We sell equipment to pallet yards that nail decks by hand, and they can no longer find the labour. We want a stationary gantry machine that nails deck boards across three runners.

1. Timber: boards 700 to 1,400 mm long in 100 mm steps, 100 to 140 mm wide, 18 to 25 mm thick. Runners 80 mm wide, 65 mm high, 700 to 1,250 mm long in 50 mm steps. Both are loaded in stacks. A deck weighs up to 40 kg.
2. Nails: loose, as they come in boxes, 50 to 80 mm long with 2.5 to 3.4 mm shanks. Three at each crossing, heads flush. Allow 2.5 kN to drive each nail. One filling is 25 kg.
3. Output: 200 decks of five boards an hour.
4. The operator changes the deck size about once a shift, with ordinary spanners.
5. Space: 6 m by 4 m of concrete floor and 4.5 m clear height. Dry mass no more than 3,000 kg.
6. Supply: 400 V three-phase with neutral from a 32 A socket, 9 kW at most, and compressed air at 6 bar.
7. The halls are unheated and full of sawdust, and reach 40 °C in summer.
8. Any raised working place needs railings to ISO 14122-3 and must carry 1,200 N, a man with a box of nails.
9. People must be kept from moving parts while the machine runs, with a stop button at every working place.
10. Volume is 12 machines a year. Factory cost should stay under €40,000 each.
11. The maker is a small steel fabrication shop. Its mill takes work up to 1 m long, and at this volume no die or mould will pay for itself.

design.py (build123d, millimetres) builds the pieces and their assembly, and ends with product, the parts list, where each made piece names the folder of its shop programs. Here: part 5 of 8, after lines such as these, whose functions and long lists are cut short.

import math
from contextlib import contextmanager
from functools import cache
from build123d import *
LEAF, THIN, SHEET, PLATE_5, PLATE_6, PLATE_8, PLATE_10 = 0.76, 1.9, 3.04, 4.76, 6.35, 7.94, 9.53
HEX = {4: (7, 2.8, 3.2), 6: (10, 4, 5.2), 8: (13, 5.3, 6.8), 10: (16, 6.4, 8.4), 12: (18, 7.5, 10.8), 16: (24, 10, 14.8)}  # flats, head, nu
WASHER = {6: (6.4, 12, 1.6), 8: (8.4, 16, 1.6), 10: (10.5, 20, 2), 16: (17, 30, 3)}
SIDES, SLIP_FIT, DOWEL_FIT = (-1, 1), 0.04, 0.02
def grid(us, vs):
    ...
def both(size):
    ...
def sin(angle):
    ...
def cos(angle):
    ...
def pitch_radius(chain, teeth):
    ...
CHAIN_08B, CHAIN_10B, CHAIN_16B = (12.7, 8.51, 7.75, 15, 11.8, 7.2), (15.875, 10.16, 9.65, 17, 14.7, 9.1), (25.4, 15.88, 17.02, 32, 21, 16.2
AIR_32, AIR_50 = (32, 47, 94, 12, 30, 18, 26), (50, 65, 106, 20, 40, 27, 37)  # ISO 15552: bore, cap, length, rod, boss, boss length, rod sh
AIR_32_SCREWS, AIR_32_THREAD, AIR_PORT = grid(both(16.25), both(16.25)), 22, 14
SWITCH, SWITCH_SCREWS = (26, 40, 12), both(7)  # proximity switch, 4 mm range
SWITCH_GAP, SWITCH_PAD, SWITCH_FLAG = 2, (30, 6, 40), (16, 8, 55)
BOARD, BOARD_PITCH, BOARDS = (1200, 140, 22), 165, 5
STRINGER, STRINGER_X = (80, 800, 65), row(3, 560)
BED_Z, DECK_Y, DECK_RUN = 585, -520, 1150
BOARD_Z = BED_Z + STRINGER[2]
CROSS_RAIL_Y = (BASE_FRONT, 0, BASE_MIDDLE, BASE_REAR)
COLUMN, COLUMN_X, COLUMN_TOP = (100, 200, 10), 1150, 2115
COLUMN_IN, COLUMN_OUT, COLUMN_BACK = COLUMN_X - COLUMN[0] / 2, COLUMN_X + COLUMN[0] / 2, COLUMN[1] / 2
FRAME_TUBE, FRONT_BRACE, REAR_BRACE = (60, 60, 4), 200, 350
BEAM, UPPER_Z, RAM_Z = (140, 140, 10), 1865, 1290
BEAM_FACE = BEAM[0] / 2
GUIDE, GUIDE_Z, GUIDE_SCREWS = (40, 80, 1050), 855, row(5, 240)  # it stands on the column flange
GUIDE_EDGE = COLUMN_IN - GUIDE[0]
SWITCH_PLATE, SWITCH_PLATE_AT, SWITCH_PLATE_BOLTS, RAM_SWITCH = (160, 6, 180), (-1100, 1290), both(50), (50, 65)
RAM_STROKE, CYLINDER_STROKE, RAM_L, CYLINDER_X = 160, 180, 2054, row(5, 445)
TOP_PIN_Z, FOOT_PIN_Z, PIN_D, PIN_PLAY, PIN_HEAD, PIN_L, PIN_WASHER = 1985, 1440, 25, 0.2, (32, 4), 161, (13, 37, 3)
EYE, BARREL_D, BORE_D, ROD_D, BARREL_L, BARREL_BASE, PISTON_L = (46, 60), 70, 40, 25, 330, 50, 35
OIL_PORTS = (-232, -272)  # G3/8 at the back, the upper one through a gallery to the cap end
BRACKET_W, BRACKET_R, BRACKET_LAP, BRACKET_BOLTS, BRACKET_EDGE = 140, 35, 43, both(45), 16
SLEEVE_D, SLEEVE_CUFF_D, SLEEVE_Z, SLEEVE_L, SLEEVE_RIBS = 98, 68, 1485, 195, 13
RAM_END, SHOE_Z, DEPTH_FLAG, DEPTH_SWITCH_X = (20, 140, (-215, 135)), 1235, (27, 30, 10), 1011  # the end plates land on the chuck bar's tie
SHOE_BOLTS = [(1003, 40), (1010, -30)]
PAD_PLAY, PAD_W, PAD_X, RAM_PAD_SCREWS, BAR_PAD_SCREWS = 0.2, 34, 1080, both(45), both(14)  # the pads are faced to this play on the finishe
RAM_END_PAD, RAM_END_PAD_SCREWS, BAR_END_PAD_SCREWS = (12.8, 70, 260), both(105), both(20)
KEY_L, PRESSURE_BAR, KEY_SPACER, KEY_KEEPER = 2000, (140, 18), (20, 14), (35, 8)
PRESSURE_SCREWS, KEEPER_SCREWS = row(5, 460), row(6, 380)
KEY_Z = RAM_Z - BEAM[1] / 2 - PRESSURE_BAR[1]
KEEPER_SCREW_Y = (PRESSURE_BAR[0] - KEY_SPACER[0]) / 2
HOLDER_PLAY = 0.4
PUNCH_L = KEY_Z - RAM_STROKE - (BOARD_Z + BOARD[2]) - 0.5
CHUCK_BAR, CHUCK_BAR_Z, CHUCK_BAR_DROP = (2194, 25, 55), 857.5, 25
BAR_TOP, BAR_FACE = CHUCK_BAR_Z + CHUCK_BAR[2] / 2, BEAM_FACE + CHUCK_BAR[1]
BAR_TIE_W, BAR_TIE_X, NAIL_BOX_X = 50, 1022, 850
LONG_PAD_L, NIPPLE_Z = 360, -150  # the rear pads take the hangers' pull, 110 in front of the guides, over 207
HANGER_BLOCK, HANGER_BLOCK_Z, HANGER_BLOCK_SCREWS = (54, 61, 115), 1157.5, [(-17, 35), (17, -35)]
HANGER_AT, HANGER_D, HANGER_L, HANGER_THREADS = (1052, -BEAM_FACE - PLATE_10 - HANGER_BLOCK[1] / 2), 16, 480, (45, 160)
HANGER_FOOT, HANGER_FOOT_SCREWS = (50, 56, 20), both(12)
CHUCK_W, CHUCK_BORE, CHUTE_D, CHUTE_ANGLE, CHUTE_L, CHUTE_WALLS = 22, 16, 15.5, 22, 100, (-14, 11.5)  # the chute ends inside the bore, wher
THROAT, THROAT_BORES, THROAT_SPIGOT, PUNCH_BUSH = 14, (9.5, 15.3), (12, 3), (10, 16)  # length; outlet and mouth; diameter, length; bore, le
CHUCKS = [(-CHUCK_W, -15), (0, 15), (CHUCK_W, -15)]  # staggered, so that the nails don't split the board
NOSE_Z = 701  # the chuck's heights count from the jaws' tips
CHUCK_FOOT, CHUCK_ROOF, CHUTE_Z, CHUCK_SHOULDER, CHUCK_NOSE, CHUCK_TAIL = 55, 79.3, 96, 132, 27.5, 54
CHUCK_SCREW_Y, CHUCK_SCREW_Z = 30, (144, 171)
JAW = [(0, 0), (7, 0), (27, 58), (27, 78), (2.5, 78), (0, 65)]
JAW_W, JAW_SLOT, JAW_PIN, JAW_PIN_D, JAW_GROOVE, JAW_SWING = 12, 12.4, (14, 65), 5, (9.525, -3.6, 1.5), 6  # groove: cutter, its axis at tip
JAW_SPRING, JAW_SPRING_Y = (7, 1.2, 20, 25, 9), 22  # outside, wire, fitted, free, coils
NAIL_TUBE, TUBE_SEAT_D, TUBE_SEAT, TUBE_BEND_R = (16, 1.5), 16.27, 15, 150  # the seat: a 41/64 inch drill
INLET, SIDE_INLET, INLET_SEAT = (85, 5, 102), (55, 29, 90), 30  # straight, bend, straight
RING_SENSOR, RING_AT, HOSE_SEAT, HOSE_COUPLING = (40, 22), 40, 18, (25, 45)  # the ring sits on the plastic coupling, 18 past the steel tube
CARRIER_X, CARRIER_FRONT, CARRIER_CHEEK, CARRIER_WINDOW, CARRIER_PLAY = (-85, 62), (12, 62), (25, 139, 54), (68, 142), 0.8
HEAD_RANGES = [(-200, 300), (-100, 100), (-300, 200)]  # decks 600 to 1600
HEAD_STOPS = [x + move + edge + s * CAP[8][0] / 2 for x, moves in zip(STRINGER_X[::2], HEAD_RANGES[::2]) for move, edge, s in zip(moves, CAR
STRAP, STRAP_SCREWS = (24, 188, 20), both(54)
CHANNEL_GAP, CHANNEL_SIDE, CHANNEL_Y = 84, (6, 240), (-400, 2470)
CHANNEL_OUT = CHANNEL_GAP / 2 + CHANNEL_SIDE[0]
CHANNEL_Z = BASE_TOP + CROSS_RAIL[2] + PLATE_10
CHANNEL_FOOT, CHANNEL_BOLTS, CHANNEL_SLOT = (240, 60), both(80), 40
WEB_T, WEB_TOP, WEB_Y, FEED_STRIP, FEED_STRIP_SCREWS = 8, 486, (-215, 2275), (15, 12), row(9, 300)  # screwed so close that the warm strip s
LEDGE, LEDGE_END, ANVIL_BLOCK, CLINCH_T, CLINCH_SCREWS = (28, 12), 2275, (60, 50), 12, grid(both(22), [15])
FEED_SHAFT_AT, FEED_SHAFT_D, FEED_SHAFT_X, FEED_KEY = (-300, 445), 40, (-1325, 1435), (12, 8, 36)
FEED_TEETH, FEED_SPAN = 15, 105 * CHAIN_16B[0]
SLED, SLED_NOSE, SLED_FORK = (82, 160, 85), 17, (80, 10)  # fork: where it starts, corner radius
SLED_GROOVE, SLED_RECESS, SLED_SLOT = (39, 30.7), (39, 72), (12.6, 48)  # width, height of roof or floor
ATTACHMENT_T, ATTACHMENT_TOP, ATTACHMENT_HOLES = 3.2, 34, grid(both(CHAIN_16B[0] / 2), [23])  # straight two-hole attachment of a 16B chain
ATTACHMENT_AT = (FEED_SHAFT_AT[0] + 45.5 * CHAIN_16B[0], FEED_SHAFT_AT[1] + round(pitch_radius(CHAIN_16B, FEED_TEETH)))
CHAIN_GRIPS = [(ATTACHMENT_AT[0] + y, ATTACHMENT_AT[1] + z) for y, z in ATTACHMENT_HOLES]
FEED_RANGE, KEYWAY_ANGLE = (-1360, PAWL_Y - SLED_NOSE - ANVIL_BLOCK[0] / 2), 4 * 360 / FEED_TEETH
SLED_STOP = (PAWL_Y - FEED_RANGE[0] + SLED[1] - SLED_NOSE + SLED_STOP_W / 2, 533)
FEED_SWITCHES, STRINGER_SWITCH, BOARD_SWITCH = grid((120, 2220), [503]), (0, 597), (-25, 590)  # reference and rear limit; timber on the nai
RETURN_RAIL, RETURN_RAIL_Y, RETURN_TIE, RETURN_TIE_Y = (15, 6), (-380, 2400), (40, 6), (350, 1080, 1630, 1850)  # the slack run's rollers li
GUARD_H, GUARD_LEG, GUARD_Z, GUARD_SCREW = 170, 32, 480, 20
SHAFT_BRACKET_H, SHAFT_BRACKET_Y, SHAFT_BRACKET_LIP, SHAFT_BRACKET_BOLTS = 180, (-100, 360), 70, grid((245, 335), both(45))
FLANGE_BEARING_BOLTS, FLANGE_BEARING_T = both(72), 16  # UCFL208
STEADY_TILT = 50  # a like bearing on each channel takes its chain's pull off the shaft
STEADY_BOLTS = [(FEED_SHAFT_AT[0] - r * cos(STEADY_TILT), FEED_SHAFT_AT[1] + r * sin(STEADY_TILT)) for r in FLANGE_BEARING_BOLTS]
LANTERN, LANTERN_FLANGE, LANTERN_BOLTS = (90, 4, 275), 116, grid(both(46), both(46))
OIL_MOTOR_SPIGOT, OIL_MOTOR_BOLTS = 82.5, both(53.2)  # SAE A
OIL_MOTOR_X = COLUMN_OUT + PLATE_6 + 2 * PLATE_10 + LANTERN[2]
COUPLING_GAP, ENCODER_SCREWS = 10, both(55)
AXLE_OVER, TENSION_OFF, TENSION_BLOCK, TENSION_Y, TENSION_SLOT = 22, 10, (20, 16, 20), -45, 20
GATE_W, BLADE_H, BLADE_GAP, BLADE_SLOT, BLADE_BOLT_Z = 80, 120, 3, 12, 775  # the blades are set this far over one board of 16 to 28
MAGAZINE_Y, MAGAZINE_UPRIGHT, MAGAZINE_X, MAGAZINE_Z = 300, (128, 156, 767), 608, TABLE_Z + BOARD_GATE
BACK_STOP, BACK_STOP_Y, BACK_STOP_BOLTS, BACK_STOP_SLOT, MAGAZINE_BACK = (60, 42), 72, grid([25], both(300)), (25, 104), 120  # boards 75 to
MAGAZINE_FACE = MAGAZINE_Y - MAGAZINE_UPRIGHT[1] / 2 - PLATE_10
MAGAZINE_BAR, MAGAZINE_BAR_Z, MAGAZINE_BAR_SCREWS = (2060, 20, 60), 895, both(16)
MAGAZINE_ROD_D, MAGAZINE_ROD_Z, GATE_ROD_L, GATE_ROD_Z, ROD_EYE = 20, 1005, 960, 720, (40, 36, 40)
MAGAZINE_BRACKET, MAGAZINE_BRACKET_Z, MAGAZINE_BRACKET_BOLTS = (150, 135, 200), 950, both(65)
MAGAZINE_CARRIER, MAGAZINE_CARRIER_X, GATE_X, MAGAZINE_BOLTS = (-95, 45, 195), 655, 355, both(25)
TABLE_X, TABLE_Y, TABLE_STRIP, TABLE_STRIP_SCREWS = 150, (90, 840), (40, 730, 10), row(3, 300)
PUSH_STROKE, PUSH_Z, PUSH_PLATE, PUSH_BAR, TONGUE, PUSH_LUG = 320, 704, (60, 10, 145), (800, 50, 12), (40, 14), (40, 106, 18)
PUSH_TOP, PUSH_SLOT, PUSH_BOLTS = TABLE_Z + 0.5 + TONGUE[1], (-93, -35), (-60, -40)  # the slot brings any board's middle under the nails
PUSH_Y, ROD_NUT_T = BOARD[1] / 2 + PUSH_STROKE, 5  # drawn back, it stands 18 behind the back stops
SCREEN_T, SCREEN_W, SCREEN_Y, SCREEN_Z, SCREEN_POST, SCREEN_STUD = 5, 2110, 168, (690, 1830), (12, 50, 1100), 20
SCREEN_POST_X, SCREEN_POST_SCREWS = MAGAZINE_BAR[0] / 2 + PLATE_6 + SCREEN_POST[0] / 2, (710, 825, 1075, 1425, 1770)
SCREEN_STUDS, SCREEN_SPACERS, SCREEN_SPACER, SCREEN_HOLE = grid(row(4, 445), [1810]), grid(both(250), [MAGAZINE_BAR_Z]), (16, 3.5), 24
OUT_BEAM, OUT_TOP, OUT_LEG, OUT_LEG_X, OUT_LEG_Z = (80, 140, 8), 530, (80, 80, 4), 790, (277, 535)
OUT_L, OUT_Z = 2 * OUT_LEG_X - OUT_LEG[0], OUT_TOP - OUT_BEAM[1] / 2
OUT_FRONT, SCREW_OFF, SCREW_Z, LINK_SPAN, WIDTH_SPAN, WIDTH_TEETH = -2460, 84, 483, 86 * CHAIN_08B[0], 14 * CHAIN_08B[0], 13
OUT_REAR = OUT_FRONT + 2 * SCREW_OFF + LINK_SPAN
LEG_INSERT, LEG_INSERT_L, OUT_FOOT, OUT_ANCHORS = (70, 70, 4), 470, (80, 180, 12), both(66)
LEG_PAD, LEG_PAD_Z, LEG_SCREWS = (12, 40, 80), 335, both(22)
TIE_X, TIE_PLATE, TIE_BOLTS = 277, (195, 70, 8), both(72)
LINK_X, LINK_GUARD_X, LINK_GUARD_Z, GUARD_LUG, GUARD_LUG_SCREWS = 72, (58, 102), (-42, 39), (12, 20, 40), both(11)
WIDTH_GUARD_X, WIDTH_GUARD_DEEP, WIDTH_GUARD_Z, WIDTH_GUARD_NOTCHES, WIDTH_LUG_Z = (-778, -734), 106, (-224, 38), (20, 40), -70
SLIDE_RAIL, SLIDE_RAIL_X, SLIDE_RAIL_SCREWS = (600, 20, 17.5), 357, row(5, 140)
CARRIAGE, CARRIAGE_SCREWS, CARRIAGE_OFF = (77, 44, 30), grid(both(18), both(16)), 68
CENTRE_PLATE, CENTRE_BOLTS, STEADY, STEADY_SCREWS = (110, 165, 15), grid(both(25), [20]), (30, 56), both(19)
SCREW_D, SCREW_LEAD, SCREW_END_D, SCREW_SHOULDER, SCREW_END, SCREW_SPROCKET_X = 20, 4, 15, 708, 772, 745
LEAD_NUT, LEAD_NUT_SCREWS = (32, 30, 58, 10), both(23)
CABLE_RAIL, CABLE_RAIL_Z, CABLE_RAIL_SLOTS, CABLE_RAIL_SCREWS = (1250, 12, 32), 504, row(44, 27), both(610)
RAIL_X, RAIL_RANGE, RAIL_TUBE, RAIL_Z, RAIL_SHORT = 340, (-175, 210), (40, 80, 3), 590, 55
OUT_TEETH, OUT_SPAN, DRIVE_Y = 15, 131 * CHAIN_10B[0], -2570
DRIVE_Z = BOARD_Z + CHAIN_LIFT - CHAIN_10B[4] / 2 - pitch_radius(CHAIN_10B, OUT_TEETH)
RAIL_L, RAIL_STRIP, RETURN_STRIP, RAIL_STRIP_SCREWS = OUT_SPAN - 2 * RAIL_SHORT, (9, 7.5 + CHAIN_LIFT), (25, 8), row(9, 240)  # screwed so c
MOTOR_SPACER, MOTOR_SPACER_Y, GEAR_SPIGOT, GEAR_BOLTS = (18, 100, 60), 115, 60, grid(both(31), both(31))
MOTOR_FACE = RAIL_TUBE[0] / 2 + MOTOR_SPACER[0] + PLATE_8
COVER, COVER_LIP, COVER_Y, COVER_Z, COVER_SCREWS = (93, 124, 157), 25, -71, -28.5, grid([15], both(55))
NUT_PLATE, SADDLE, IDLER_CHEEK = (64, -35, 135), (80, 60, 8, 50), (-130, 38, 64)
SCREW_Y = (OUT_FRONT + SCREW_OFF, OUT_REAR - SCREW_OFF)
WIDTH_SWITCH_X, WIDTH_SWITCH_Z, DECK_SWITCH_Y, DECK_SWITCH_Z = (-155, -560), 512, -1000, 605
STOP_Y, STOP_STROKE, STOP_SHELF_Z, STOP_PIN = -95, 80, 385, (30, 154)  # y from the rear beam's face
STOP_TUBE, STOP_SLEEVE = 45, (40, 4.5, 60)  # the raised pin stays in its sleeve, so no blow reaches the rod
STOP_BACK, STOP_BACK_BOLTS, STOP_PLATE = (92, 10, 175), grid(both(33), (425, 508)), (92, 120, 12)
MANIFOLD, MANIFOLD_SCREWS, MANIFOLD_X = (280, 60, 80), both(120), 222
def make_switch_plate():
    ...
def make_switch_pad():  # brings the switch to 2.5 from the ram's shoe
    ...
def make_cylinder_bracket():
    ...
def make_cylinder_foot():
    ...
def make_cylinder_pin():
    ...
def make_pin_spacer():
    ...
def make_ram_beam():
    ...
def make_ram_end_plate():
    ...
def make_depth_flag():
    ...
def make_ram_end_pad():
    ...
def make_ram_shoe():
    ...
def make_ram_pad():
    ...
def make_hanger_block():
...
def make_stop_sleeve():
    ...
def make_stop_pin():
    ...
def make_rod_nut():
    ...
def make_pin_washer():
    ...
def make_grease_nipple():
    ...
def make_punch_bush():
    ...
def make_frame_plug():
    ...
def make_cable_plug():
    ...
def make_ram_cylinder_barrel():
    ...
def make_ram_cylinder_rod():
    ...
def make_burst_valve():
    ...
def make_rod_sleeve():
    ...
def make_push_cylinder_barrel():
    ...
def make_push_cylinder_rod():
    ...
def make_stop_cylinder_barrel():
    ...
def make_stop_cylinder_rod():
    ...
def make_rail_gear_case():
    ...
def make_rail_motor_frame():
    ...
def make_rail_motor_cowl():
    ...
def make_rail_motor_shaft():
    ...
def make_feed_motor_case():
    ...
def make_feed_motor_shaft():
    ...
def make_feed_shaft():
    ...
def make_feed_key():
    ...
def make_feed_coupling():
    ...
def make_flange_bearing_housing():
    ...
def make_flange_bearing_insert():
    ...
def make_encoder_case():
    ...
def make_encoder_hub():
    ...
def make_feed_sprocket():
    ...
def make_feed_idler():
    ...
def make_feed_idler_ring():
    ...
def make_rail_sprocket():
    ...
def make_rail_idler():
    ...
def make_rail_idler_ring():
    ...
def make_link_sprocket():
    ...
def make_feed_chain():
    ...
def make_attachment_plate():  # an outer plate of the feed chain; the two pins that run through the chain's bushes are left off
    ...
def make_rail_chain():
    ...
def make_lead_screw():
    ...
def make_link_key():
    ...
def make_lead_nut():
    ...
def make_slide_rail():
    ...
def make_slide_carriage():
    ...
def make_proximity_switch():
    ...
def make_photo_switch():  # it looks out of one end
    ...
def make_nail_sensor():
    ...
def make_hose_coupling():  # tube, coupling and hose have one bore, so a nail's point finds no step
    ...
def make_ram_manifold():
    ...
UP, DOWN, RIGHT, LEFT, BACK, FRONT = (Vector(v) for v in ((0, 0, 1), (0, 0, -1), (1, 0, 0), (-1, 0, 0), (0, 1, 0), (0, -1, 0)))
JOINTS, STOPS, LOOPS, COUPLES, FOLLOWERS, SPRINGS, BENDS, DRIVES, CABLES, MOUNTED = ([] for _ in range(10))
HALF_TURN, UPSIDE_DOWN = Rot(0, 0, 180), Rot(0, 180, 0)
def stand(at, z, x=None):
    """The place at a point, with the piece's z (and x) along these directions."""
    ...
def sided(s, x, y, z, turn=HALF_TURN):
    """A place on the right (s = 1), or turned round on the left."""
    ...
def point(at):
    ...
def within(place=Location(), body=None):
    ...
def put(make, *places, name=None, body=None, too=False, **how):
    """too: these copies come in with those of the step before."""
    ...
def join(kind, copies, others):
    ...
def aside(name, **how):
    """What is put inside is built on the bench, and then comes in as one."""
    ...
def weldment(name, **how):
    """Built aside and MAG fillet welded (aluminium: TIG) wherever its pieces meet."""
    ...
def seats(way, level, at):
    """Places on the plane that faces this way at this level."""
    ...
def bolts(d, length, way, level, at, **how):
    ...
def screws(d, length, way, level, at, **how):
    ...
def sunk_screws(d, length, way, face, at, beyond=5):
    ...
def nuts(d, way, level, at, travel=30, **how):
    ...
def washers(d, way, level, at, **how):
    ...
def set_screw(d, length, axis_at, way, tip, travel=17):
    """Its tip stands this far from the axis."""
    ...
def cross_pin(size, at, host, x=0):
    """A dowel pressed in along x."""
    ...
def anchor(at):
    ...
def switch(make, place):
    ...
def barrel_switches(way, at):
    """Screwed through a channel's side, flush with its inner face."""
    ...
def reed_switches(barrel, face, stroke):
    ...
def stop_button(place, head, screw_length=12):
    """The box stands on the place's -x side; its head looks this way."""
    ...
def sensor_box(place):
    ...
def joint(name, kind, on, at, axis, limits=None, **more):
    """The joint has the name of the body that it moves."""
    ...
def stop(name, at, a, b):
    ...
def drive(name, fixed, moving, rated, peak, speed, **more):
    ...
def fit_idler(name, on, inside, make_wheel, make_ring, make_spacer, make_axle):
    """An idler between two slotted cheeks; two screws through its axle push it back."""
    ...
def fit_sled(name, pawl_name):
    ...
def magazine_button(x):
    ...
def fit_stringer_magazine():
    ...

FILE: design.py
def fit_timber_feed():
    (shaft_y, shaft_z), keyway, sleds = FEED_SHAFT_AT, Vector(0, -sin(KEYWAY_ANGLE), cos(KEYWAY_ANGLE)), ("left feed", "feed", "right feed")
    idler_y, web_y, mm_a_degree = shaft_y + FEED_SPAN, sum(WEB_Y) / 2, math.radians(pitch_radius(CHAIN_16B, FEED_TEETH))
    tilt = Vector(0, -cos(STEADY_TILT), sin(STEADY_TILT))
    for k, (x, name) in enumerate(zip(STRINGER_X, sleds), 1):
        with within(Pos(x, 0, 0)):
            with aside("feed line", path=[UP * 400, FRONT * 3200]):
                with weldment("channel"):
                    put(make_channel_web, (0, web_y, WEB_TOP))
                    put(make_channel_side, *[(dx, 0, CHANNEL_Z) for dx in both(CHANNEL_OUT - CHANNEL_SIDE[0] / 2)])
                    anvil, = put(make_anvil_block, (0, 0, BED_Z - CLINCH_T))
                    for make, s in ((make_front_ledge, -1), (make_rear_ledge, 1)):
                        put(make, *[(dx, s * (ANVIL_BLOCK[0] / 2 + 0.5), BED_Z) for dx in both((CHANNEL_GAP - LEDGE[0]) / 2)])
                    put(make_channel_foot, *[(0, y, CHANNEL_Z) for y in CROSS_RAIL_Y], way=DOWN)
                    put(make_return_tie, *[(0, y, CHANNEL_Z) for y in RETURN_TIE_Y], way=DOWN)
                    put(make_return_rail, (0, 0, CHANNEL_Z), way=BACK, travel=2900)
                    put(make_channel_tail, *[(dx, idler_y, shaft_z) for dx in both((CHANNEL_GAP + PLATE_6) / 2)], way=BACK)
                    put(make_tension_block, *[(dx, idler_y + TENSION_Y, shaft_z) for dx in both(CHANNEL_GAP / 2 + PLATE_6 + TENSION_OFF)])
                put(make_clinching_plate, (0, 0, BED_Z))
                sunk_screws(6, 25, UP, BED_Z, CLINCH_SCREWS)
                put(make_feed_chain_strip, (0, web_y, WEB_TOP), way=BACK)
                sunk_screws(5, 20, UP, WEB_TOP + FEED_STRIP[1], [(0, web_y + y) for y in FEED_STRIP_SCREWS])
                sled = fit_sled(name, f"pawl {k}")
                stop(name, FEED_RANGE[1], sled, anvil)
                with within(Pos(0, idler_y, shaft_z)):
                    idler = fit_idler(f"feed idler {k}", "frame", CHANNEL_GAP, make_feed_idler, make_feed_idler_ring, make_feed_idler_spacer, make_feed_idler_axle)
                with weldment("tail guard", way=BACK, travel=300):
                    stop(name, FEED_RANGE[0], sled, *put(make_sled_stop, (0, *SLED_STOP)))
                    put(make_tail_cover, (0, *SLED_STOP), way=BACK)
                for s in SIDES:
                    bolts(10, 20, RIGHT * s, s * CHANNEL_OUT, [SLED_STOP])
                fit_stringer_magazine()
                barrel_switches(LEFT if x < 0 else RIGHT, [STRINGER_SWITCH])
                if x:
                    stop_button(magazine_button(0), BACK, 10)
                else:
                    barrel_switches(RIGHT, FEED_SWITCHES)
                    switch(make_photo_switch, stand((-CHANNEL_OUT, *BOARD_SWITCH), LEFT))  # it looks up at the pushed board's front half
                seat = stand((-CHANNEL_OUT, shaft_y, shaft_z), LEFT, tilt.cross(LEFT))
                put(make_flange_bearing_housing, seat, way=LEFT)
                put(make_flange_bearing_insert, seat, body="feed shaft", too=True)
                bolts(12, 35, LEFT, -CHANNEL_OUT - FLANGE_BEARING_T, STEADY_BOLTS)
                nuts(12, RIGHT, -CHANNEL_GAP / 2, STEADY_BOLTS)
            washers(10, UP, CHANNEL_Z, grid(CHANNEL_BOLTS, CROSS_RAIL_Y), path=[UP * 30, FRONT * 150])
            bolts(10, 30, UP, CHANNEL_Z + WASHER[10][2], grid(CHANNEL_BOLTS, CROSS_RAIL_Y), path=[UP * 30, FRONT * 150])
            with within(Pos(0, shaft_y, shaft_z), "feed shaft"), aside("keyed sprocket", way=FRONT, travel=200):
                sprocket, = put(make_feed_sprocket, stand((0, 0, 0), RIGHT, keyway))
                put(make_feed_key, stand((12, 0, 0), RIGHT, keyway), way=RIGHT)
        chain = f"Feed chain-{k}"
        COUPLES.append({"follows": f"feed idler {k}", "drive": "feed shaft", "between": [idler, sprocket], "belt": chain})
        if name == "feed":
            COUPLES.append({"follows": "feed shaft", "drive": name, "ratio": 1 / mm_a_degree, "between": [sprocket, sled], "belt": chain})
        else:
            COUPLES.append({"follows": name, "drive": "feed shaft", "ratio": mm_a_degree, "between": [sled, sprocket], "belt": chain})
    with within(Pos(0, shaft_y, shaft_z)):
        joint("feed shaft", "hinge", "frame", (0, 0, 0), RIGHT)
        key_top = FEED_SHAFT_D / 2 - 5 + FEED_KEY[1]
        with within(body="feed shaft"):
            put(make_feed_shaft, stand((0, 0, 0), RIGHT, keyway), way=RIGHT, travel=2600)
            for x in STRINGER_X:
                set_screw(8, 10, (x + 24, 0, 0), keyway, key_top)
                set_screw(8, 10, (x - CHANNEL_OUT - 44, 0, 0), tilt, FEED_SHAFT_D / 2)
        for s in SIDES:
            out, seat = RIGHT * s, stand((s * COLUMN_OUT, 0, 0), LEFT * s, UP * s)
            with aside("shaft bearing", way=out, travel=260):
                put(make_shaft_bracket, sided(s, COLUMN_OUT, 0, 0, UPSIDE_DOWN))
                put(make_flange_bearing_housing, seat, way=-out)
                put(make_flange_bearing_insert, seat, body="feed shaft", too=True)
                bolts(12, 35, -out, s * (COLUMN_OUT - FLANGE_BEARING_T), grid(FLANGE_BEARING_BOLTS, [0]))
                nuts(12, out, s * (COLUMN_OUT + PLATE_6), grid(FLANGE_BEARING_BOLTS, [0]))
            bolts(10, 20, out, s * (COLUMN_OUT + PLATE_6), SHAFT_BRACKET_BOLTS)
            with within(body="feed shaft"):
                set_screw(8, 10, (s * (COLUMN_OUT - 44), 0, 0), BACK, FEED_SHAFT_D / 2)
        face = COLUMN_OUT + PLATE_6
        put(make_encoder_case, stand((-face, 0, 0), LEFT, UP), way=LEFT)
        put(make_encoder_hub, stand((-face, 0, 0), LEFT, UP), body="feed shaft", too=True)
        screws(5, 8, LEFT, -face - 3, grid([0], ENCODER_SCREWS))
        with within(body="feed shaft"):
            set_screw(8, 10, (-face - 103, 0, 0), BACK, FEED_SHAFT_D / 2)
            put(make_feed_key, stand((FEED_SHAFT_X[1] - 25, 0, 0), RIGHT, keyway), way=RIGHT)
            put(make_feed_coupling, stand((FEED_SHAFT_X[1], 0, 0), RIGHT, keyway), way=RIGHT)
            set_screw(8, 10, (FEED_SHAFT_X[1] - 25, 0, 0), keyway, key_top)
        with weldment("lantern", way=RIGHT, travel=250):
            put(make_lantern_foot, (face, 0, 0))
            put(make_lantern_tube, (face + PLATE_10, 0, 0), way=RIGHT)
            put(make_lantern_flange, (OIL_MOTOR_X - PLATE_10, 0, 0), way=RIGHT)
        for pair in (LANTERN_BOLTS[:2], LANTERN_BOLTS[2:]):
            screws(6, 16, RIGHT, face + PLATE_10, pair)
        case, = put(make_feed_motor_case, stand((OIL_MOTOR_X, 0, 0), LEFT, UP), way=RIGHT)
        shaft, = put(make_feed_motor_shaft, stand((OIL_MOTOR_X, 0, 0), LEFT, keyway), body="feed shaft", too=True)
        bolts(10, 30, RIGHT, OIL_MOTOR_X + 14, grid(OIL_MOTOR_BOLTS, [0]))
        drive("feed", case, shaft, 1800, 2000, 600)  # 160 cm3: 111 N m at the 49 bar that reach it, 125 at 55; 15 L/min; the closed valve holds it
        put(make_feed_chain, *[(x, 0, 0) for x in STRINGER_X], in_place="threaded")
    for x, name in zip(STRINGER_X, sleds):
        put(make_attachment_plate, *[(x + dx, *ATTACHMENT_AT) for dx in both((SLED_GROOVE[0] - ATTACHMENT_T) / 2)], body=name, too=True)
    for x, name in zip(STRINGER_X, sleds):
        with within(Pos(x, 0, 0), name):
            for s in SIDES:
                sunk_screws(6, 30, RIGHT * s, s * SLED[0] / 2, CHAIN_GRIPS, 20)
                nuts(6, LEFT * s, s * (SLED_GROOVE[0] / 2 - ATTACHMENT_T), CHAIN_GRIPS, path=[LEFT * s * 12, UP * 600])
        with within(Pos(x, CHANNEL_Y[0], GUARD_Z)):
            put(make_sprocket_guard, (0, 0, 0), way=FRONT)
            for s in SIDES:
                screws(5, 8, RIGHT * s, s * (CHANNEL_OUT + THIN), [(GUARD_SCREW, 0)])


def fit_chuck_bar():
    pad_y, bar_y = (BEAM_FACE + GUIDE[1] / 2 + PAD_PLAY) / 2, BAR_FACE - CHUCK_BAR[1] / 2
    with within(Pos(0, 0, CHUCK_BAR_Z), "chuck bar"):
        with aside("front chuck bar", way=FRONT):
            put(make_front_chuck_bar, (0, -bar_y, 0))
            for s in SIDES:
                put(make_bar_tie, sided(s, BAR_TIE_X, 0, 0))
                put(make_bar_end_pad, sided(s, BAR_TIE_X + BAR_TIE_W / 2, 0, 0))
                sunk_screws(6, 25, RIGHT * s, s * (GUIDE_EDGE - PAD_PLAY), grid(BAR_END_PAD_SCREWS, [0]))
            put(make_bar_pad, *[(x, -pad_y, 0) for x in both(PAD_X)])
            sunk_screws(8, 40, FRONT, -BAR_FACE, grid(both(BAR_TIE_X) + both(PAD_X), BAR_PAD_SCREWS))
            put(make_hanger_foot, *[(x, HANGER_AT[1], CHUCK_BAR[2] / 2) for x in both(HANGER_AT[0])])
            sunk_screws(8, 40, UP, CHUCK_BAR[2] / 2 + HANGER_FOOT[2], [(x + dx, -bar_y) for x, dx in grid(both(HANGER_AT[0]), HANGER_FOOT_SCREWS)])
            head_stops = screws(8, 20, UP, CHUCK_BAR[2] / 2, grid(HEAD_STOPS, [-bar_y]))
            switch(make_proximity_switch, Pos(DEPTH_SWITCH_X, 0, CHUCK_BAR[2] / 2))  # full depth
        with aside("rear chuck bar", way=BACK, travel=200):
            put(make_rear_chuck_bar, (0, bar_y, 0))
            put(make_pad_shim, *[(x, BEAM_FACE, 0) for x in both(PAD_X)], way=FRONT)
            put(make_long_bar_pad, *[(x, pad_y - THIN / 2, 0) for x in both(PAD_X)], way=FRONT)
            sunk_screws(8, 40, BACK, BAR_FACE, grid(both(PAD_X), BAR_PAD_SCREWS))
            put(make_grease_nipple, *seats(BACK, BEAM_FACE - THIN, grid(both(PAD_X), [NIPPLE_Z])), way=BACK, travel=20)
            sensor_box(stand((NAIL_BOX_X, BAR_FACE, 0), BACK))
        sunk_screws(8, 40, BACK, BAR_FACE, grid(both(BAR_TIE_X), BAR_PAD_SCREWS))
        joint("chuck bar", "slide", "frame", (0, 0, 0), DOWN, (0, CHUCK_BAR_DROP))
    return head_stops


def fit_chuck(head, number):
    """Each spring presses on a jaw's heel and shuts it; the punch wedges the pair open."""
    body, jaws, heel = put(make_chuck_body, (0, 0, 0)), [], JAW[3][1]
    join("glue", put(make_chuck_throat, (0, 0, CHUCK_ROOF)), body)  # retaining compound; it stands on the bore's shoulder
    join("press", put(make_punch_bush, (0, 0, chute_wall(1).Z - PUNCH_BUSH[1]), travel=30), body)
    for s, side in zip(SIDES, ("front", "rear")):
        name = f"{side} jaw {number}"
        with within(sided(s, 0, 0, 0)):
            spring, = put(make_jaw_spring, (0, JAW_SPRING_Y, heel), way=DOWN)
            jaws += put(make_jaw, (0, 0, 0), body=name, way=DOWN)
            cross_pin((JAW_PIN_D, CHUCK_W), JAW_PIN, body)
            joint(name, "hinge", head, (0, *JAW_PIN), RIGHT, (0, JAW_SWING))
            SPRINGS.append({"copy": spring, "from": [head, point((0, JAW_SPRING_Y, heel + JAW_SPRING[2]))], "to": [name, point((0, JAW_SPRING_Y, heel))]})
            FOLLOWERS.append({"joint": name, "between": [jaws[-1], f"Punch-{number}"], "toward": -1})
            stop(name, JAW_SWING, jaws[-1], body[0])
    stop(f"front jaw {number}", 0, *jaws)
    stop(f"rear jaw {number}", 0, *jaws[::-1])


HEADS = ("left", "middle", "right")
INLETS = [(make_side_inlet_tube, SIDE_INLET, HALF_TURN), (make_inlet_tube, INLET, HALF_TURN), (make_inlet_tube, INLET, Location())]


def inlet_place(k):
    return Pos(*CHUCKS[k], NOSE_Z) * chute(CHUTE_L - INLET_SEAT) * INLETS[k][2]


def fit_heads(head_stops):
    cheek_x = 1.5 * CHUCK_W + CARRIER_CHEEK[0] / 2
    for h, x in enumerate(STRINGER_X):
        name, inlets = f"{HEADS[h]} head", []
        with within(Pos(x, 0, 0), name):
            with aside("head", path=[UP * 250, FRONT * 700]):
                with weldment("carrier"):
                    carrier, = put(make_carrier_plate, (0, 0, BAR_TOP))
                    put(make_carrier_cheek, (cheek_x, 0, BAR_TOP), way=DOWN)
                    put(make_carrier_front, (sum(CARRIER_X) / 2, -BAR_FACE - CARRIER_PLAY, BAR_TOP), way=DOWN)
                for k, at in enumerate(CHUCKS):
                    with aside("chuck"):
                        with within(Pos(*at, NOSE_Z)):
                            fit_chuck(name, 3 * h + k + 1)
                        inlets += put(INLETS[k][0], inlet_place(k), way=chute(0).z_axis.direction, travel=40)
                        with within(Pos(*at, NOSE_Z) * chute(CHUTE_L - INLET_SEAT / 2)):
                            set_screw(6, 6, (0, 0, 0), FRONT, NAIL_TUBE[0] / 2)
                screws(8, 90, LEFT, -1.5 * CHUCK_W, [(CHUCK_SCREW_Y, NOSE_Z + z) for z in CHUCK_SCREW_Z])
                for k, inlet in enumerate(inlets):
                    with within(inlet_place(k) * tube_end(INLETS[k][1])):
                        coupling = put(make_hose_coupling, (0, 0, 0), travel=30)
                        join("clamp", coupling, [inlet])  # its own collet
                        join("clamp", put(make_nail_sensor, (0, 0, RING_AT), travel=40), coupling)  # its own clip
            strap, = put(make_clamp_strap, (cheek_x, 0, BAR_TOP - CHUCK_BAR[2]), way=RIGHT, travel=100)
            screws(10, 80, UP, BAR_TOP + PLATE_10, grid([cheek_x], STRAP_SCREWS))
            joint(name, "slide", "chuck bar", (0, 0, BAR_TOP), RIGHT, HEAD_RANGES[h], holds_by=[strap, "Front chuck bar-1"])
            for at, screw in zip(HEAD_RANGES[h], head_stops[h:]):
                stop(name, at, carrier, screw)


def fit_cylinder_pin(z):
    tail = BEAM_FACE + PLATE_10
    put(make_pin_spacer, *[stand((0, y, z), BACK) for y in both((BEAM[0] + EYE[1]) / 4)], way=RIGHT, travel=100)
    put(make_cylinder_pin, stand((0, -tail, z), BACK), way=FRONT)
    put(make_pin_washer, stand((0, PIN_L - tail, z), BACK), way=BACK, travel=30)
    bolts(12, 35, BACK, PIN_L - tail + PIN_WASHER[2], [(0, z)])

def fit_ram():
    pad_y = (BEAM_FACE + GUIDE[1] / 2 + PAD_PLAY) / 2
    with within(body="ram"):
        joint("ram", "slide", "frame", (0, 0, RAM_Z), DOWN, (0, RAM_STROKE))
        with aside("ram", path=[UP * 250, BACK * 800]):
            with weldment("ram beam"):
                put(make_ram_beam, (0, 0, RAM_Z))
                put(make_ram_end_plate, *[(x, 0, SHOE_Z) for x in both((RAM_L + RAM_END[0]) / 2)])
                put(make_depth_flag, (RAM_L / 2, 0, SHOE_Z + RAM_END[2][0] + SWITCH[2] + SWITCH_GAP), way=LEFT)
            for s in SIDES:
                put(make_ram_end_pad, sided(s, RAM_L / 2 + RAM_END[0], 0, SHOE_Z))
                sunk_screws(6, 25, RIGHT * s, s * (GUIDE_EDGE - PAD_PLAY), [(0, SHOE_Z + z) for z in RAM_END_PAD_SCREWS])
            put(make_pressure_bar, (0, 0, KEY_Z), way=DOWN)
            sunk_screws(10, 50, DOWN, KEY_Z, grid(PRESSURE_SCREWS, both(BEAM[0] / 4)))
            for side, x, limits in zip(HEADS, STRINGER_X, HEAD_RANGES):
                with within(Pos(x, 0, KEY_Z), f"{side} punches"), aside("punch set", way=DOWN):
                    put(make_punch_holder, (0, 0, -KEY_SPACER[1]))
                    put(make_punch, *[(*at, -HOLDER_PLAY) for at in CHUCKS], travel=PUNCH_L)
                    joint(f"{side} punches", "slide", "ram", (0, 0, 0), RIGHT, limits)
                LOOPS.append({"between": [f"{side} head", f"{side} punches"], "at": [x, CHUCKS[1][1], CHUCK_BAR_Z], "axis": [0, 1, 0], "type": "slot", "along": [0, 0, 1]})
            put(make_key_spacer, *[(0, y, KEY_Z) for y in both(KEEPER_SCREW_Y)], way=DOWN)
            put(make_key_keeper, *[sided(s, 0, s * KEEPER_SCREW_Y, KEY_Z - KEY_SPACER[1]) for s in SIDES], way=DOWN)
            bolts(8, 35, DOWN, KEY_Z - KEY_SPACER[1] - KEY_KEEPER[1], grid(KEEPER_SCREWS, both(KEEPER_SCREW_Y)))
        for s, way in grid(SIDES, (FRONT, BACK)):
            face = way.Y * (BEAM_FACE + PLATE_10)
            with aside("ram shoe", way=way, travel=150):
                put(make_ram_shoe, sided(s, PAD_X, way.Y * (BEAM_FACE + PLATE_10 / 2), RAM_Z))
                put(make_ram_pad, (s * PAD_X, way.Y * pad_y, RAM_Z))
                bolts(8, 30, way, face, [(s * PAD_X, RAM_Z + z) for z in RAM_PAD_SCREWS])
            bolts(10, 20, way, face, [(s * x, RAM_Z + z) for x, z in SHOE_BOLTS])
    for s in SIDES:
        at, top = (s * HANGER_AT[0], HANGER_AT[1]), HANGER_BLOCK_Z + HANGER_BLOCK[2] / 2
        with within(body="ram"):
            block, = put(make_hanger_block, sided(s, *HANGER_AT, HANGER_BLOCK_Z), way=FRONT)
            screws(8, 70, FRONT, HANGER_AT[1] - HANGER_BLOCK[1] / 2, [(at[0] + s * x, HANGER_BLOCK_Z + z) for x, z in HANGER_BLOCK_SCREWS])
        with within(body="chuck bar"):
            nuts(16, UP, BAR_TOP + HANGER_FOOT[2], [at])
            put(make_hanger_rod, (*at, BAR_TOP + 1), path=[UP * 340, FRONT * 400])
            nut, = nuts(16, UP, top, [at], 170)
            nuts(16, UP, top + HEX[16][2], [at], 170)
    FOLLOWERS.insert(0, {"joint": "chuck bar", "between": [nut, block], "toward": 1})  # its own weight
    for x in CYLINDER_X:
        with within(Pos(x, 0, 0)):
            for make, top, body in ((make_cylinder_bracket, UPPER_Z + BEAM[1] / 2, "frame"), (make_cylinder_foot, RAM_Z + BEAM[1] / 2, "ram")):
                with within(body=body):
                    for way in (FRONT, BACK):
                        put(make, (0, way.Y * (BEAM_FACE + PLATE_10 / 2), top), way=way)
                        bolts(10, 20, way, way.Y * (BEAM_FACE + PLATE_10), grid(BRACKET_BOLTS, [top - BRACKET_LAP + BRACKET_EDGE]))
            barrel = put(make_ram_cylinder_barrel, (0, 0, TOP_PIN_Z), travel=620)
            put(make_ram_cylinder_rod, (0, 0, FOOT_PIN_Z), body="ram", too=True)
            fit_cylinder_pin(TOP_PIN_Z)
            with within(body="ram"):
                fit_cylinder_pin(FOOT_PIN_Z)
            join("press", put(make_rod_sleeve, (0, 0, SLEEVE_Z), in_place="opened"), barrel)
            put(make_burst_valve, stand((0, BARREL_D / 2, TOP_PIN_Z + OIL_PORTS[1]), BACK), way=BACK, travel=30)
    stop("ram", 0, "Ram cylinder rod-3", "Ram cylinder barrel-3")
    for k in (1, 2):  # the pistons then have 20 to spare
        stop("ram", RAM_STROKE, f"Ram end plate-{k}", f"Bar tie-{k}")
    drive("ram", "Ram cylinder barrel-3", "Ram cylinder rod-3", 30800, 34500, 164, brake=True)
    with within(Pos(MANIFOLD_X, BEAM_FACE, UPPER_Z)):
        put(make_ram_manifold, (0, 0, 0), way=BACK)
        screws(8, 20, BACK, 10, grid(MANIFOLD_SCREWS, [0]))
    with within(Pos(SWITCH_PLATE_AT[0], COLUMN_BACK, SWITCH_PLATE_AT[1])):
        with aside("ram switch", way=BACK):
            with weldment("switch bracket"):
                put(make_switch_plate, (0, 0, 0))
                put(make_switch_pad, (RAM_SWITCH[0], 0, RAM_SWITCH[1]), way=FRONT)
            switch(make_proximity_switch, stand((RAM_SWITCH[0], -SWITCH_PAD[1], RAM_SWITCH[1]), FRONT))
        bolts(8, 16, BACK, SWITCH_PLATE[1], grid([-COLUMN_X - SWITCH_PLATE_AT[0]], SWITCH_PLATE_BOLTS))


PUSH_FACE = stand((TABLE_X, TABLE_Y[1] + PUSH_PLATE[1], PUSH_Z), FRONT)


def fit_board_feed():
    face = TABLE_Y[1] + PUSH_PLATE[1]
    lug_y = face - AIR_32[6] - ROD_NUT_T
    for x in both(TABLE_X):
        barrel, = put(make_push_cylinder_barrel, stand((x, face, PUSH_Z), FRONT), way=BACK, travel=100)
        rod, = put(make_push_cylinder_rod, stand((x, face, PUSH_Z), FRONT), body="board pusher", too=True)
        screws(6, 20, FRONT, TABLE_Y[1], [(x + dx, PUSH_Z + z) for dx, z in AIR_32_SCREWS])
    reed_switches(barrel, PUSH_FACE, PUSH_STROKE)
    with within(body="board pusher"):
        put(make_rod_nut, *seats(FRONT, face - AIR_32[6], grid(both(TABLE_X), [PUSH_Z])), way=FRONT, travel=30)
        with aside("pusher", path=[FRONT * 40, UP * 2000]):
            with weldment("push frame"):
                put(make_push_bar, (0, PUSH_Y, PUSH_TOP))
                put(make_push_tongue, *[(x, PUSH_Y + PUSH_BAR[1], PUSH_TOP) for x in both(TABLE_X)])
            with within(Pos(0, lug_y, 0)):
                put(make_push_lug, *[(x, 0, PUSH_Z) for x in both(TABLE_X)])
                washers(8, UP, PUSH_TOP + PLATE_6, grid(both(TABLE_X), PUSH_BOLTS))
                bolts(8, 20, UP, PUSH_TOP + PLATE_6 + WASHER[8][2], grid(both(TABLE_X), PUSH_BOLTS))
        put(make_rod_nut, *seats(FRONT, lug_y - PLATE_6, grid(both(TABLE_X), [PUSH_Z])), way=FRONT, travel=30)
    joint("board pusher", "slide", "frame", (0, PUSH_Y, PUSH_Z), FRONT, (0, PUSH_STROKE))
    for at in (0, PUSH_STROKE):
        stop("board pusher", at, rod, barrel)
    drive("board pusher", barrel, rod, 850, 960, 600)
    rod_y, plate_y, end = MAGAZINE_FACE - ROD_EYE[1] / 2, MAGAZINE_FACE + PLATE_10 / 2, MAGAZINE_BAR[0] / 2
    middle, bar_face = MAGAZINE_Z + MAGAZINE_UPRIGHT[2] / 2, MAGAZINE_FACE - MAGAZINE_BAR[1]
    for s in SIDES:
        with weldment("magazine bracket", way=BACK):
            put(make_magazine_bracket, sided(s, end, COLUMN_BACK, MAGAZINE_BRACKET_Z, UPSIDE_DOWN))
            put(make_screen_post, (s * SCREEN_POST_X, SCREEN_Y, 0), way=RIGHT * s)
    bolts(10, 20, BACK, COLUMN_BACK + PLATE_6, [(x, MAGAZINE_BRACKET_Z + z) for x, z in grid(both(COLUMN_X), MAGAZINE_BRACKET_BOLTS)])
    put(make_infeed_screen, (0, SCREEN_Y, 0), path=[BACK * 100, UP * 1600])
    washers(6, BACK, SCREEN_Y + SCREEN_T, SCREEN_SCREWS)
    screws(6, 20, BACK, SCREEN_Y + SCREEN_T + WASHER[6][2], SCREEN_SCREWS)
    with aside("board magazine", path=[UP * 300, BACK * 30, UP * 1100]):
        put(make_magazine_bar, (0, MAGAZINE_FACE - MAGAZINE_BAR[1] / 2, MAGAZINE_BAR_Z))
        for s in SIDES:
            with weldment("magazine side", way=BACK):
                put(make_magazine_upright, sided(s, MAGAZINE_X, MAGAZINE_Y, middle, UPSIDE_DOWN))
                put(make_magazine_carrier, sided(s, MAGAZINE_CARRIER_X, plate_y, MAGAZINE_BAR_Z), way=FRONT)
                put(make_rod_eye, (s * MAGAZINE_CARRIER_X, rod_y, MAGAZINE_ROD_Z), way=FRONT)
            with within(sided(s, MAGAZINE_X - SHEET, MAGAZINE_Y + BACK_STOP_Y, middle, UPSIDE_DOWN)):
                put(make_back_stop, (0, 0, 0), way=BACK)
                bolts(8, 16, LEFT, -SHEET, BACK_STOP_BOLTS)
                washers(8, RIGHT, SHEET, BACK_STOP_BOLTS)
                nuts(8, RIGHT, SHEET + WASHER[8][2], BACK_STOP_BOLTS)
            with within(Pos(s * GATE_X, MAGAZINE_FACE, 0)):
                with weldment("board gate", way=BACK):
                    put(make_board_gate, (0, 0, MAGAZINE_BAR_Z))
                    put(make_rod_eye, Pos(0, -ROD_EYE[1] / 2, GATE_ROD_Z) * UPSIDE_DOWN, way=FRONT)
                put(make_gate_blade, (0, PLATE_6, BLADE_BOLT_Z), way=BACK)
                washers(6, FRONT, 0, grid(MAGAZINE_BOLTS, [BLADE_BOLT_Z]))
                bolts(6, 12, FRONT, -WASHER[6][2], grid(MAGAZINE_BOLTS, [BLADE_BOLT_Z]))
        at = [(x + dx, MAGAZINE_BAR_Z) for x, dx in grid(both(MAGAZINE_CARRIER_X) + both(GATE_X), MAGAZINE_BOLTS)]
        washers(8, FRONT, bar_face, at)
        bolts(8, 30, FRONT, bar_face - WASHER[8][2], at)
        for make, x, z, way in ((make_magazine_rod, MAGAZINE_CARRIER_X, MAGAZINE_ROD_Z, UP), (make_gate_rod, GATE_X, GATE_ROD_Z, DOWN)):
            put(make, (0, rod_y, z), way=RIGHT, travel=MAGAZINE_BAR[0])
            for s in SIDES:
                set_screw(8, 10, (s * x, rod_y, z), way, MAGAZINE_ROD_D / 2)
    for s in SIDES:
        bolts(8, 20, RIGHT * s, s * (end + PLATE_6), [(MAGAZINE_FACE - MAGAZINE_BAR[1] / 2, MAGAZINE_BAR_Z + z) for z in MAGAZINE_BAR_SCREWS] + [(rod_y, MAGAZINE_ROD_Z)])
    put(make_screen_spacer, *seats(BACK, SCREEN_Y + SCREEN_T, SCREEN_SPACERS), way=DOWN, travel=60)
    washers(8, FRONT, SCREEN_Y, SCREEN_SPACERS)
    bolts(8, 35, FRONT, SCREEN_Y - WASHER[8][2], SCREEN_SPACERS)
    for x in both(TABLE_X):
        put(make_hold_down, (x, bar_face, BOARD_Z + BOARD[2]), path=[FRONT * 35, RIGHT * x, DOWN * 150, FRONT * 800])
    bolts(6, 12, FRONT, bar_face - LEAF, [(x, MAGAZINE_BAR_Z + z) for x, z in grid(both(TABLE_X), MAGAZINE_BAR_SCREWS)], path=[FRONT * 60, DOWN * 100, FRONT * 900])


def fit_outfeed_frames():
    lug_y = (OUT_BEAM[0] + GUARD_LUG[1]) / 2
    for make, y, inward in ((make_outfeed_rear_beam, OUT_REAR, -1), (make_outfeed_front_beam, OUT_FRONT, 1)):
        with within(Pos(0, y, 0)):
            with aside("outfeed trestle"):
                with weldment("outfeed frame"):
                    put(make, (0, 0, OUT_Z))
                    put(make_outfeed_leg, *[sided(s, OUT_LEG_X, 0, OUT_LEG_Z[0]) for s in SIDES])
                    put(make_leg_cap, *[(x, 0, OUT_LEG_Z[1]) for x in both(OUT_LEG_X)])
                    put(make_leg_clamp_pad, *[(x, 0, LEG_PAD_Z) for x in both((OUT_L - LEG_PAD[0]) / 2)], way=DOWN)
                    put(make_guard_lug, (LINK_GUARD_X[1] - THIN - GUARD_LUG[0] / 2, inward * lug_y, SCREW_Z))
                    if inward > 0:
                        put(make_guard_lug, (WIDTH_GUARD_X[0] + GUARD_LUG[0] / 2, lug_y, SCREW_Z + WIDTH_LUG_Z))
                for s in SIDES:
                    with weldment("leg", way=DOWN, travel=220):
                        MOUNTED.extend(put(make_leg_foot, (s * OUT_LEG_X, 0, OUT_FOOT[2] / 2)))
                        put(make_leg_insert, (s * OUT_LEG_X, 0, OUT_FOOT[2]))
                    at = [(0, LEG_PAD_Z + z) for z in LEG_SCREWS]
                    nuts(12, LEFT * s, s * (OUT_L / 2 - LEG_PAD[0]), at)
                    bolts(12, 35, LEFT * s, s * (OUT_LEG_X - LEG_INSERT[0] / 2 - 35), at)
            anchor(grid(both(OUT_LEG_X), OUT_ANCHORS))
            for s, side in zip(SIDES, HEADS[::2]):
                put(make_slide_rail, (s * SLIDE_RAIL_X, 0, OUT_TOP))
                put(make_slide_carriage, (s * (RAIL_X - CARRIAGE_OFF), 0, OUT_TOP), body=f"{side} rail", too=True)
                screws(5, 16, UP, OUT_TOP + 9, [(s * SLIDE_RAIL_X + x, 0) for x in SLIDE_RAIL_SCREWS])
    under = OUT_TOP - OUT_BEAM[1] - TIE_PLATE[2]
    for x in both(TIE_X):
        with weldment("outfeed tie", path=[DOWN * 50, FRONT * 1500]):
            tie = put(make_tie_tube, (x, (OUT_FRONT + OUT_REAR) / 2, under - FRAME_TUBE[1] / 2))
            put(make_tie_plate, *[(x, y, under + TIE_PLATE[2] / 2) for y in (OUT_FRONT, OUT_REAR)])
        bolts(8, 16, DOWN, under, [(x + dx, y) for dx, y in grid(TIE_BOLTS, (OUT_FRONT, OUT_REAR))])
        for way, y in ((FRONT, OUT_FRONT), (BACK, OUT_REAR)):
            join("press", put(make_cable_plug if x > 0 else make_frame_plug, stand((x, y + way.Y * OUT_BEAM[0] / 2, under - FRAME_TUBE[1] / 2), way), way=way, travel=30), tie)
    with within(Pos(0, OUT_FRONT - OUT_BEAM[0] / 2, CABLE_RAIL_Z)):
        put(make_cable_rail, (0, 0, 0), way=FRONT)
        screws(5, 8, FRONT, -THIN, grid(CABLE_RAIL_SCREWS, [0]))
    back = OUT_REAR + OUT_BEAM[0] / 2
    sensor_box(stand((0, back, OUT_Z), BACK))
    for x in WIDTH_SWITCH_X:
        switch(make_proximity_switch, stand((x, back, WIDTH_SWITCH_Z), BACK))


def fit_deck_stop():
    with within(Pos(0, OUT_REAR - OUT_BEAM[0] / 2, STOP_SHELF_Z)):
        bolts(8, 20, FRONT, -STOP_BACK[1], [(x, z - STOP_SHELF_Z) for x, z in STOP_BACK_BOLTS], travel=200)
        with within(Pos(0, STOP_Y, 0)):
            barrel, = put(make_stop_cylinder_barrel, (0, 0, 0), way=DOWN, travel=60)
            rod, = put(make_stop_cylinder_rod, (0, 0, 0), body="deck stop", too=True)
            screws(6, 20, UP, STOP_PLATE[2], AIR_32_SCREWS, path=[UP * 35, FRONT * 150])
            reed_switches(barrel, Pos(0, 0, -STOP_TUBE), STOP_STROKE)
            put(make_stop_pin, (0, 0, AIR_32[6]), body="deck stop")
            joint("deck stop", "slide", "frame", (0, 0, 0), UP, (0, STOP_STROKE))
    for at in (0, STOP_STROKE):
        stop("deck stop", at, rod, barrel)
    drive("deck stop", barrel, rod, 430, 480, 400)  # bore 32 at 6 bar


def fit_lead_screws():
    for y, name in zip(SCREW_Y, ("front screw", "rear screw")):
        with aside("lead screw"):
            put(make_lead_screw, stand((0, y, SCREW_Z), RIGHT, UP), body=name)
            if name == "front screw":
                put(make_screw_steady, (0, y, SCREW_Z), way=RIGHT, travel=800)
            else:
                with within(Pos(0, OUT_REAR - OUT_BEAM[0] / 2, STOP_SHELF_Z)), weldment("stop bracket", way=RIGHT, travel=850):
                    put(make_stop_back_plate, (0, 0, 0))
                    put(make_stop_cheek, *[(x, 0, 0) for x in both((STOP_BACK[0] + PLATE_10) / 2)])
                    put(make_stop_shelf, (0, STOP_Y, 0), way=FRONT)
                    put(make_stop_guide, (0, STOP_Y, STOP_BACK[2]), way=FRONT)
                    put(make_stop_sleeve, (0, STOP_Y, STOP_BACK[2] - STOP_PLATE[2]), way=FRONT)
            with within(Pos(LINK_X, y, SCREW_Z), name):
                put(make_link_key, stand((0, 0, 0), RIGHT, UP))
                put(make_link_sprocket, stand((0, 0, 0), RIGHT, UP), way=RIGHT, travel=720)
                set_screw(6, 6, (17, 0, 0), UP, SCREW_D / 2 + 2.5)
            for s, side in zip(SIDES, HEADS[::2]):
                put(make_lead_nut, stand((s * (RAIL_X - RAIL_TUBE[0] / 2 - PLATE_6), y, SCREW_Z), LEFT * s, UP), body=f"{side} rail", way=RIGHT * s, travel=480)
        joint(name, "hinge", "frame", (0, y, SCREW_Z), RIGHT)
    with within(Pos(0, OUT_FRONT, OUT_TOP)):
        put(make_centre_plate, (0, 0, 0))
        bolts(8, 30, UP, CENTRE_PLATE[2], CENTRE_BOLTS)
        sunk_screws(6, 30, UP, CENTRE_PLATE[2], [(0, SCREW_OFF + y) for y in STEADY_SCREWS])


def fit_rail(s, side):
    name, out, inner, idler_y, middle = f"{side} rail", RIGHT * s, -s * RAIL_TUBE[0] / 2, DRIVE_Y + OUT_SPAN, DRIVE_Y + OUT_SPAN / 2
    with within(Pos(s * RAIL_X, 0, 0), name):
        joint(name, "slide", "frame", (0, OUT_FRONT, OUT_TOP), out, RAIL_RANGE)
        with aside("rail", way=out, travel=1100):
            with weldment("rail beam"):
                put(make_rail_tube, (0, middle, RAIL_Z))
                put(make_motor_spacer, (s * (RAIL_TUBE[0] + MOTOR_SPACER[0]) / 2, DRIVE_Y + MOTOR_SPACER_Y, RAIL_Z))
                put(make_motor_plate, (s * (MOTOR_FACE - PLATE_8 / 2), DRIVE_Y, DRIVE_Z))
                for make, y in zip((make_ramp_plate, make_nut_plate), SCREW_Y):
                    put(make, (inner - s * PLATE_6 / 2, y, SCREW_Z))
                put(make_saddle, *[sided(-s, RAIL_TUBE[0] / 2, y, OUT_TOP + CARRIAGE[2]) for y in (OUT_FRONT, OUT_REAR)])
                if s < 0:
                    put(make_switch_flag, (0, OUT_REAR + OUT_BEAM[0] / 2 + SWITCH[2] + SWITCH_GAP, RAIL_Z - RAIL_TUBE[1] / 2), way=DOWN)
                put(make_idler_cheek, *[(x, idler_y, DRIVE_Z) for x in both((RAIL_TUBE[0] + PLATE_6) / 2)])
                put(make_tension_block, *[(x, idler_y + TENSION_Y, DRIVE_Z) for x in both(RAIL_TUBE[0] / 2 + PLATE_6 + TENSION_OFF)])
            put(make_rail_chain_strip, (0, middle, RAIL_Z + RAIL_TUBE[1] / 2))
            sunk_screws(3, 16, UP, RAIL_Z + RAIL_TUBE[1] / 2 + RAIL_STRIP[1], [(0, middle + y) for y in RAIL_STRIP_SCREWS])
            put(make_rail_return_strip, (0, middle, RAIL_Z - RAIL_TUBE[1] / 2 + RAIL_TUBE[2]), way=BACK, travel=OUT_SPAN)
            screws(4, 10, DOWN, RAIL_Z - RAIL_TUBE[1] / 2, [(0, middle + y) for y in RAIL_STRIP_SCREWS])
            with within(Pos(0, idler_y, DRIVE_Z)):
                idler = fit_idler(f"{side} idler", name, RAIL_TUBE[0], make_rail_idler, make_rail_idler_ring, make_rail_idler_spacer, make_rail_idler_axle)
            with within(Pos(0, DRIVE_Y, DRIVE_Z)):
                flange = stand((s * MOTOR_FACE, 0, 0), -out, UP * s)
                case, = put(make_rail_gear_case, flange, way=out)
                put(make_rail_motor_frame, flange, too=True)
                put(make_rail_motor_cowl, flange, too=True)
                shaft, = put(make_rail_motor_shaft, stand((s * MOTOR_FACE, 0, 0), -out, UP), body=f"{side} outfeed", too=True)
                bolts(8, 20, -out, s * (MOTOR_FACE - PLATE_8), GEAR_BOLTS)
                with within(body=f"{side} outfeed"):
                    sprocket, = put(make_rail_sprocket, stand((0, 0, 0), out, UP), way=-out)
                    set_screw(6, 10, (s * 17, 0, 0), UP, 15.5)
                chain, = put(make_rail_chain, (0, 0, 0), in_place="threaded")
                put(make_sprocket_housing, sided(s, MOTOR_FACE, COVER_Y, COVER_Z, UPSIDE_DOWN), way=FRONT)
                screws(5, 8, out, s * (MOTOR_FACE + THIN), [(COVER_Y + y, COVER_Z + z) for y, z in COVER_SCREWS])
                joint(f"{side} outfeed", "hinge", name, (0, 0, 0), RIGHT)
            if s > 0:
                switch(make_photo_switch, stand((inner, DECK_SWITCH_Y, DECK_SWITCH_Z), -out))
        for (y, away), z in grid(zip(SCREW_Y, (BACK, FRONT)), LEAD_NUT_SCREWS):
            screws(6, 16, -out, inner - s * (PLATE_6 + LEAD_NUT[3]), [(y, SCREW_Z + z)], path=[out * -25, away * 100])
        screws(5, 16, UP, OUT_TOP + CARRIAGE[2] + SADDLE[2], [(dx - s * CARRIAGE_OFF, y + dy) for y, (dx, dy) in grid((OUT_FRONT, OUT_REAR), CARRIAGE_SCREWS)])
    COUPLES.append({"follows": f"{side} idler", "drive": f"{side} outfeed", "between": [idler, sprocket], "belt": chain})
    drive(f"{side} outfeed", case, shaft, 36, 70, 548)  # 2.58 N m at 1370 rpm, 15:1
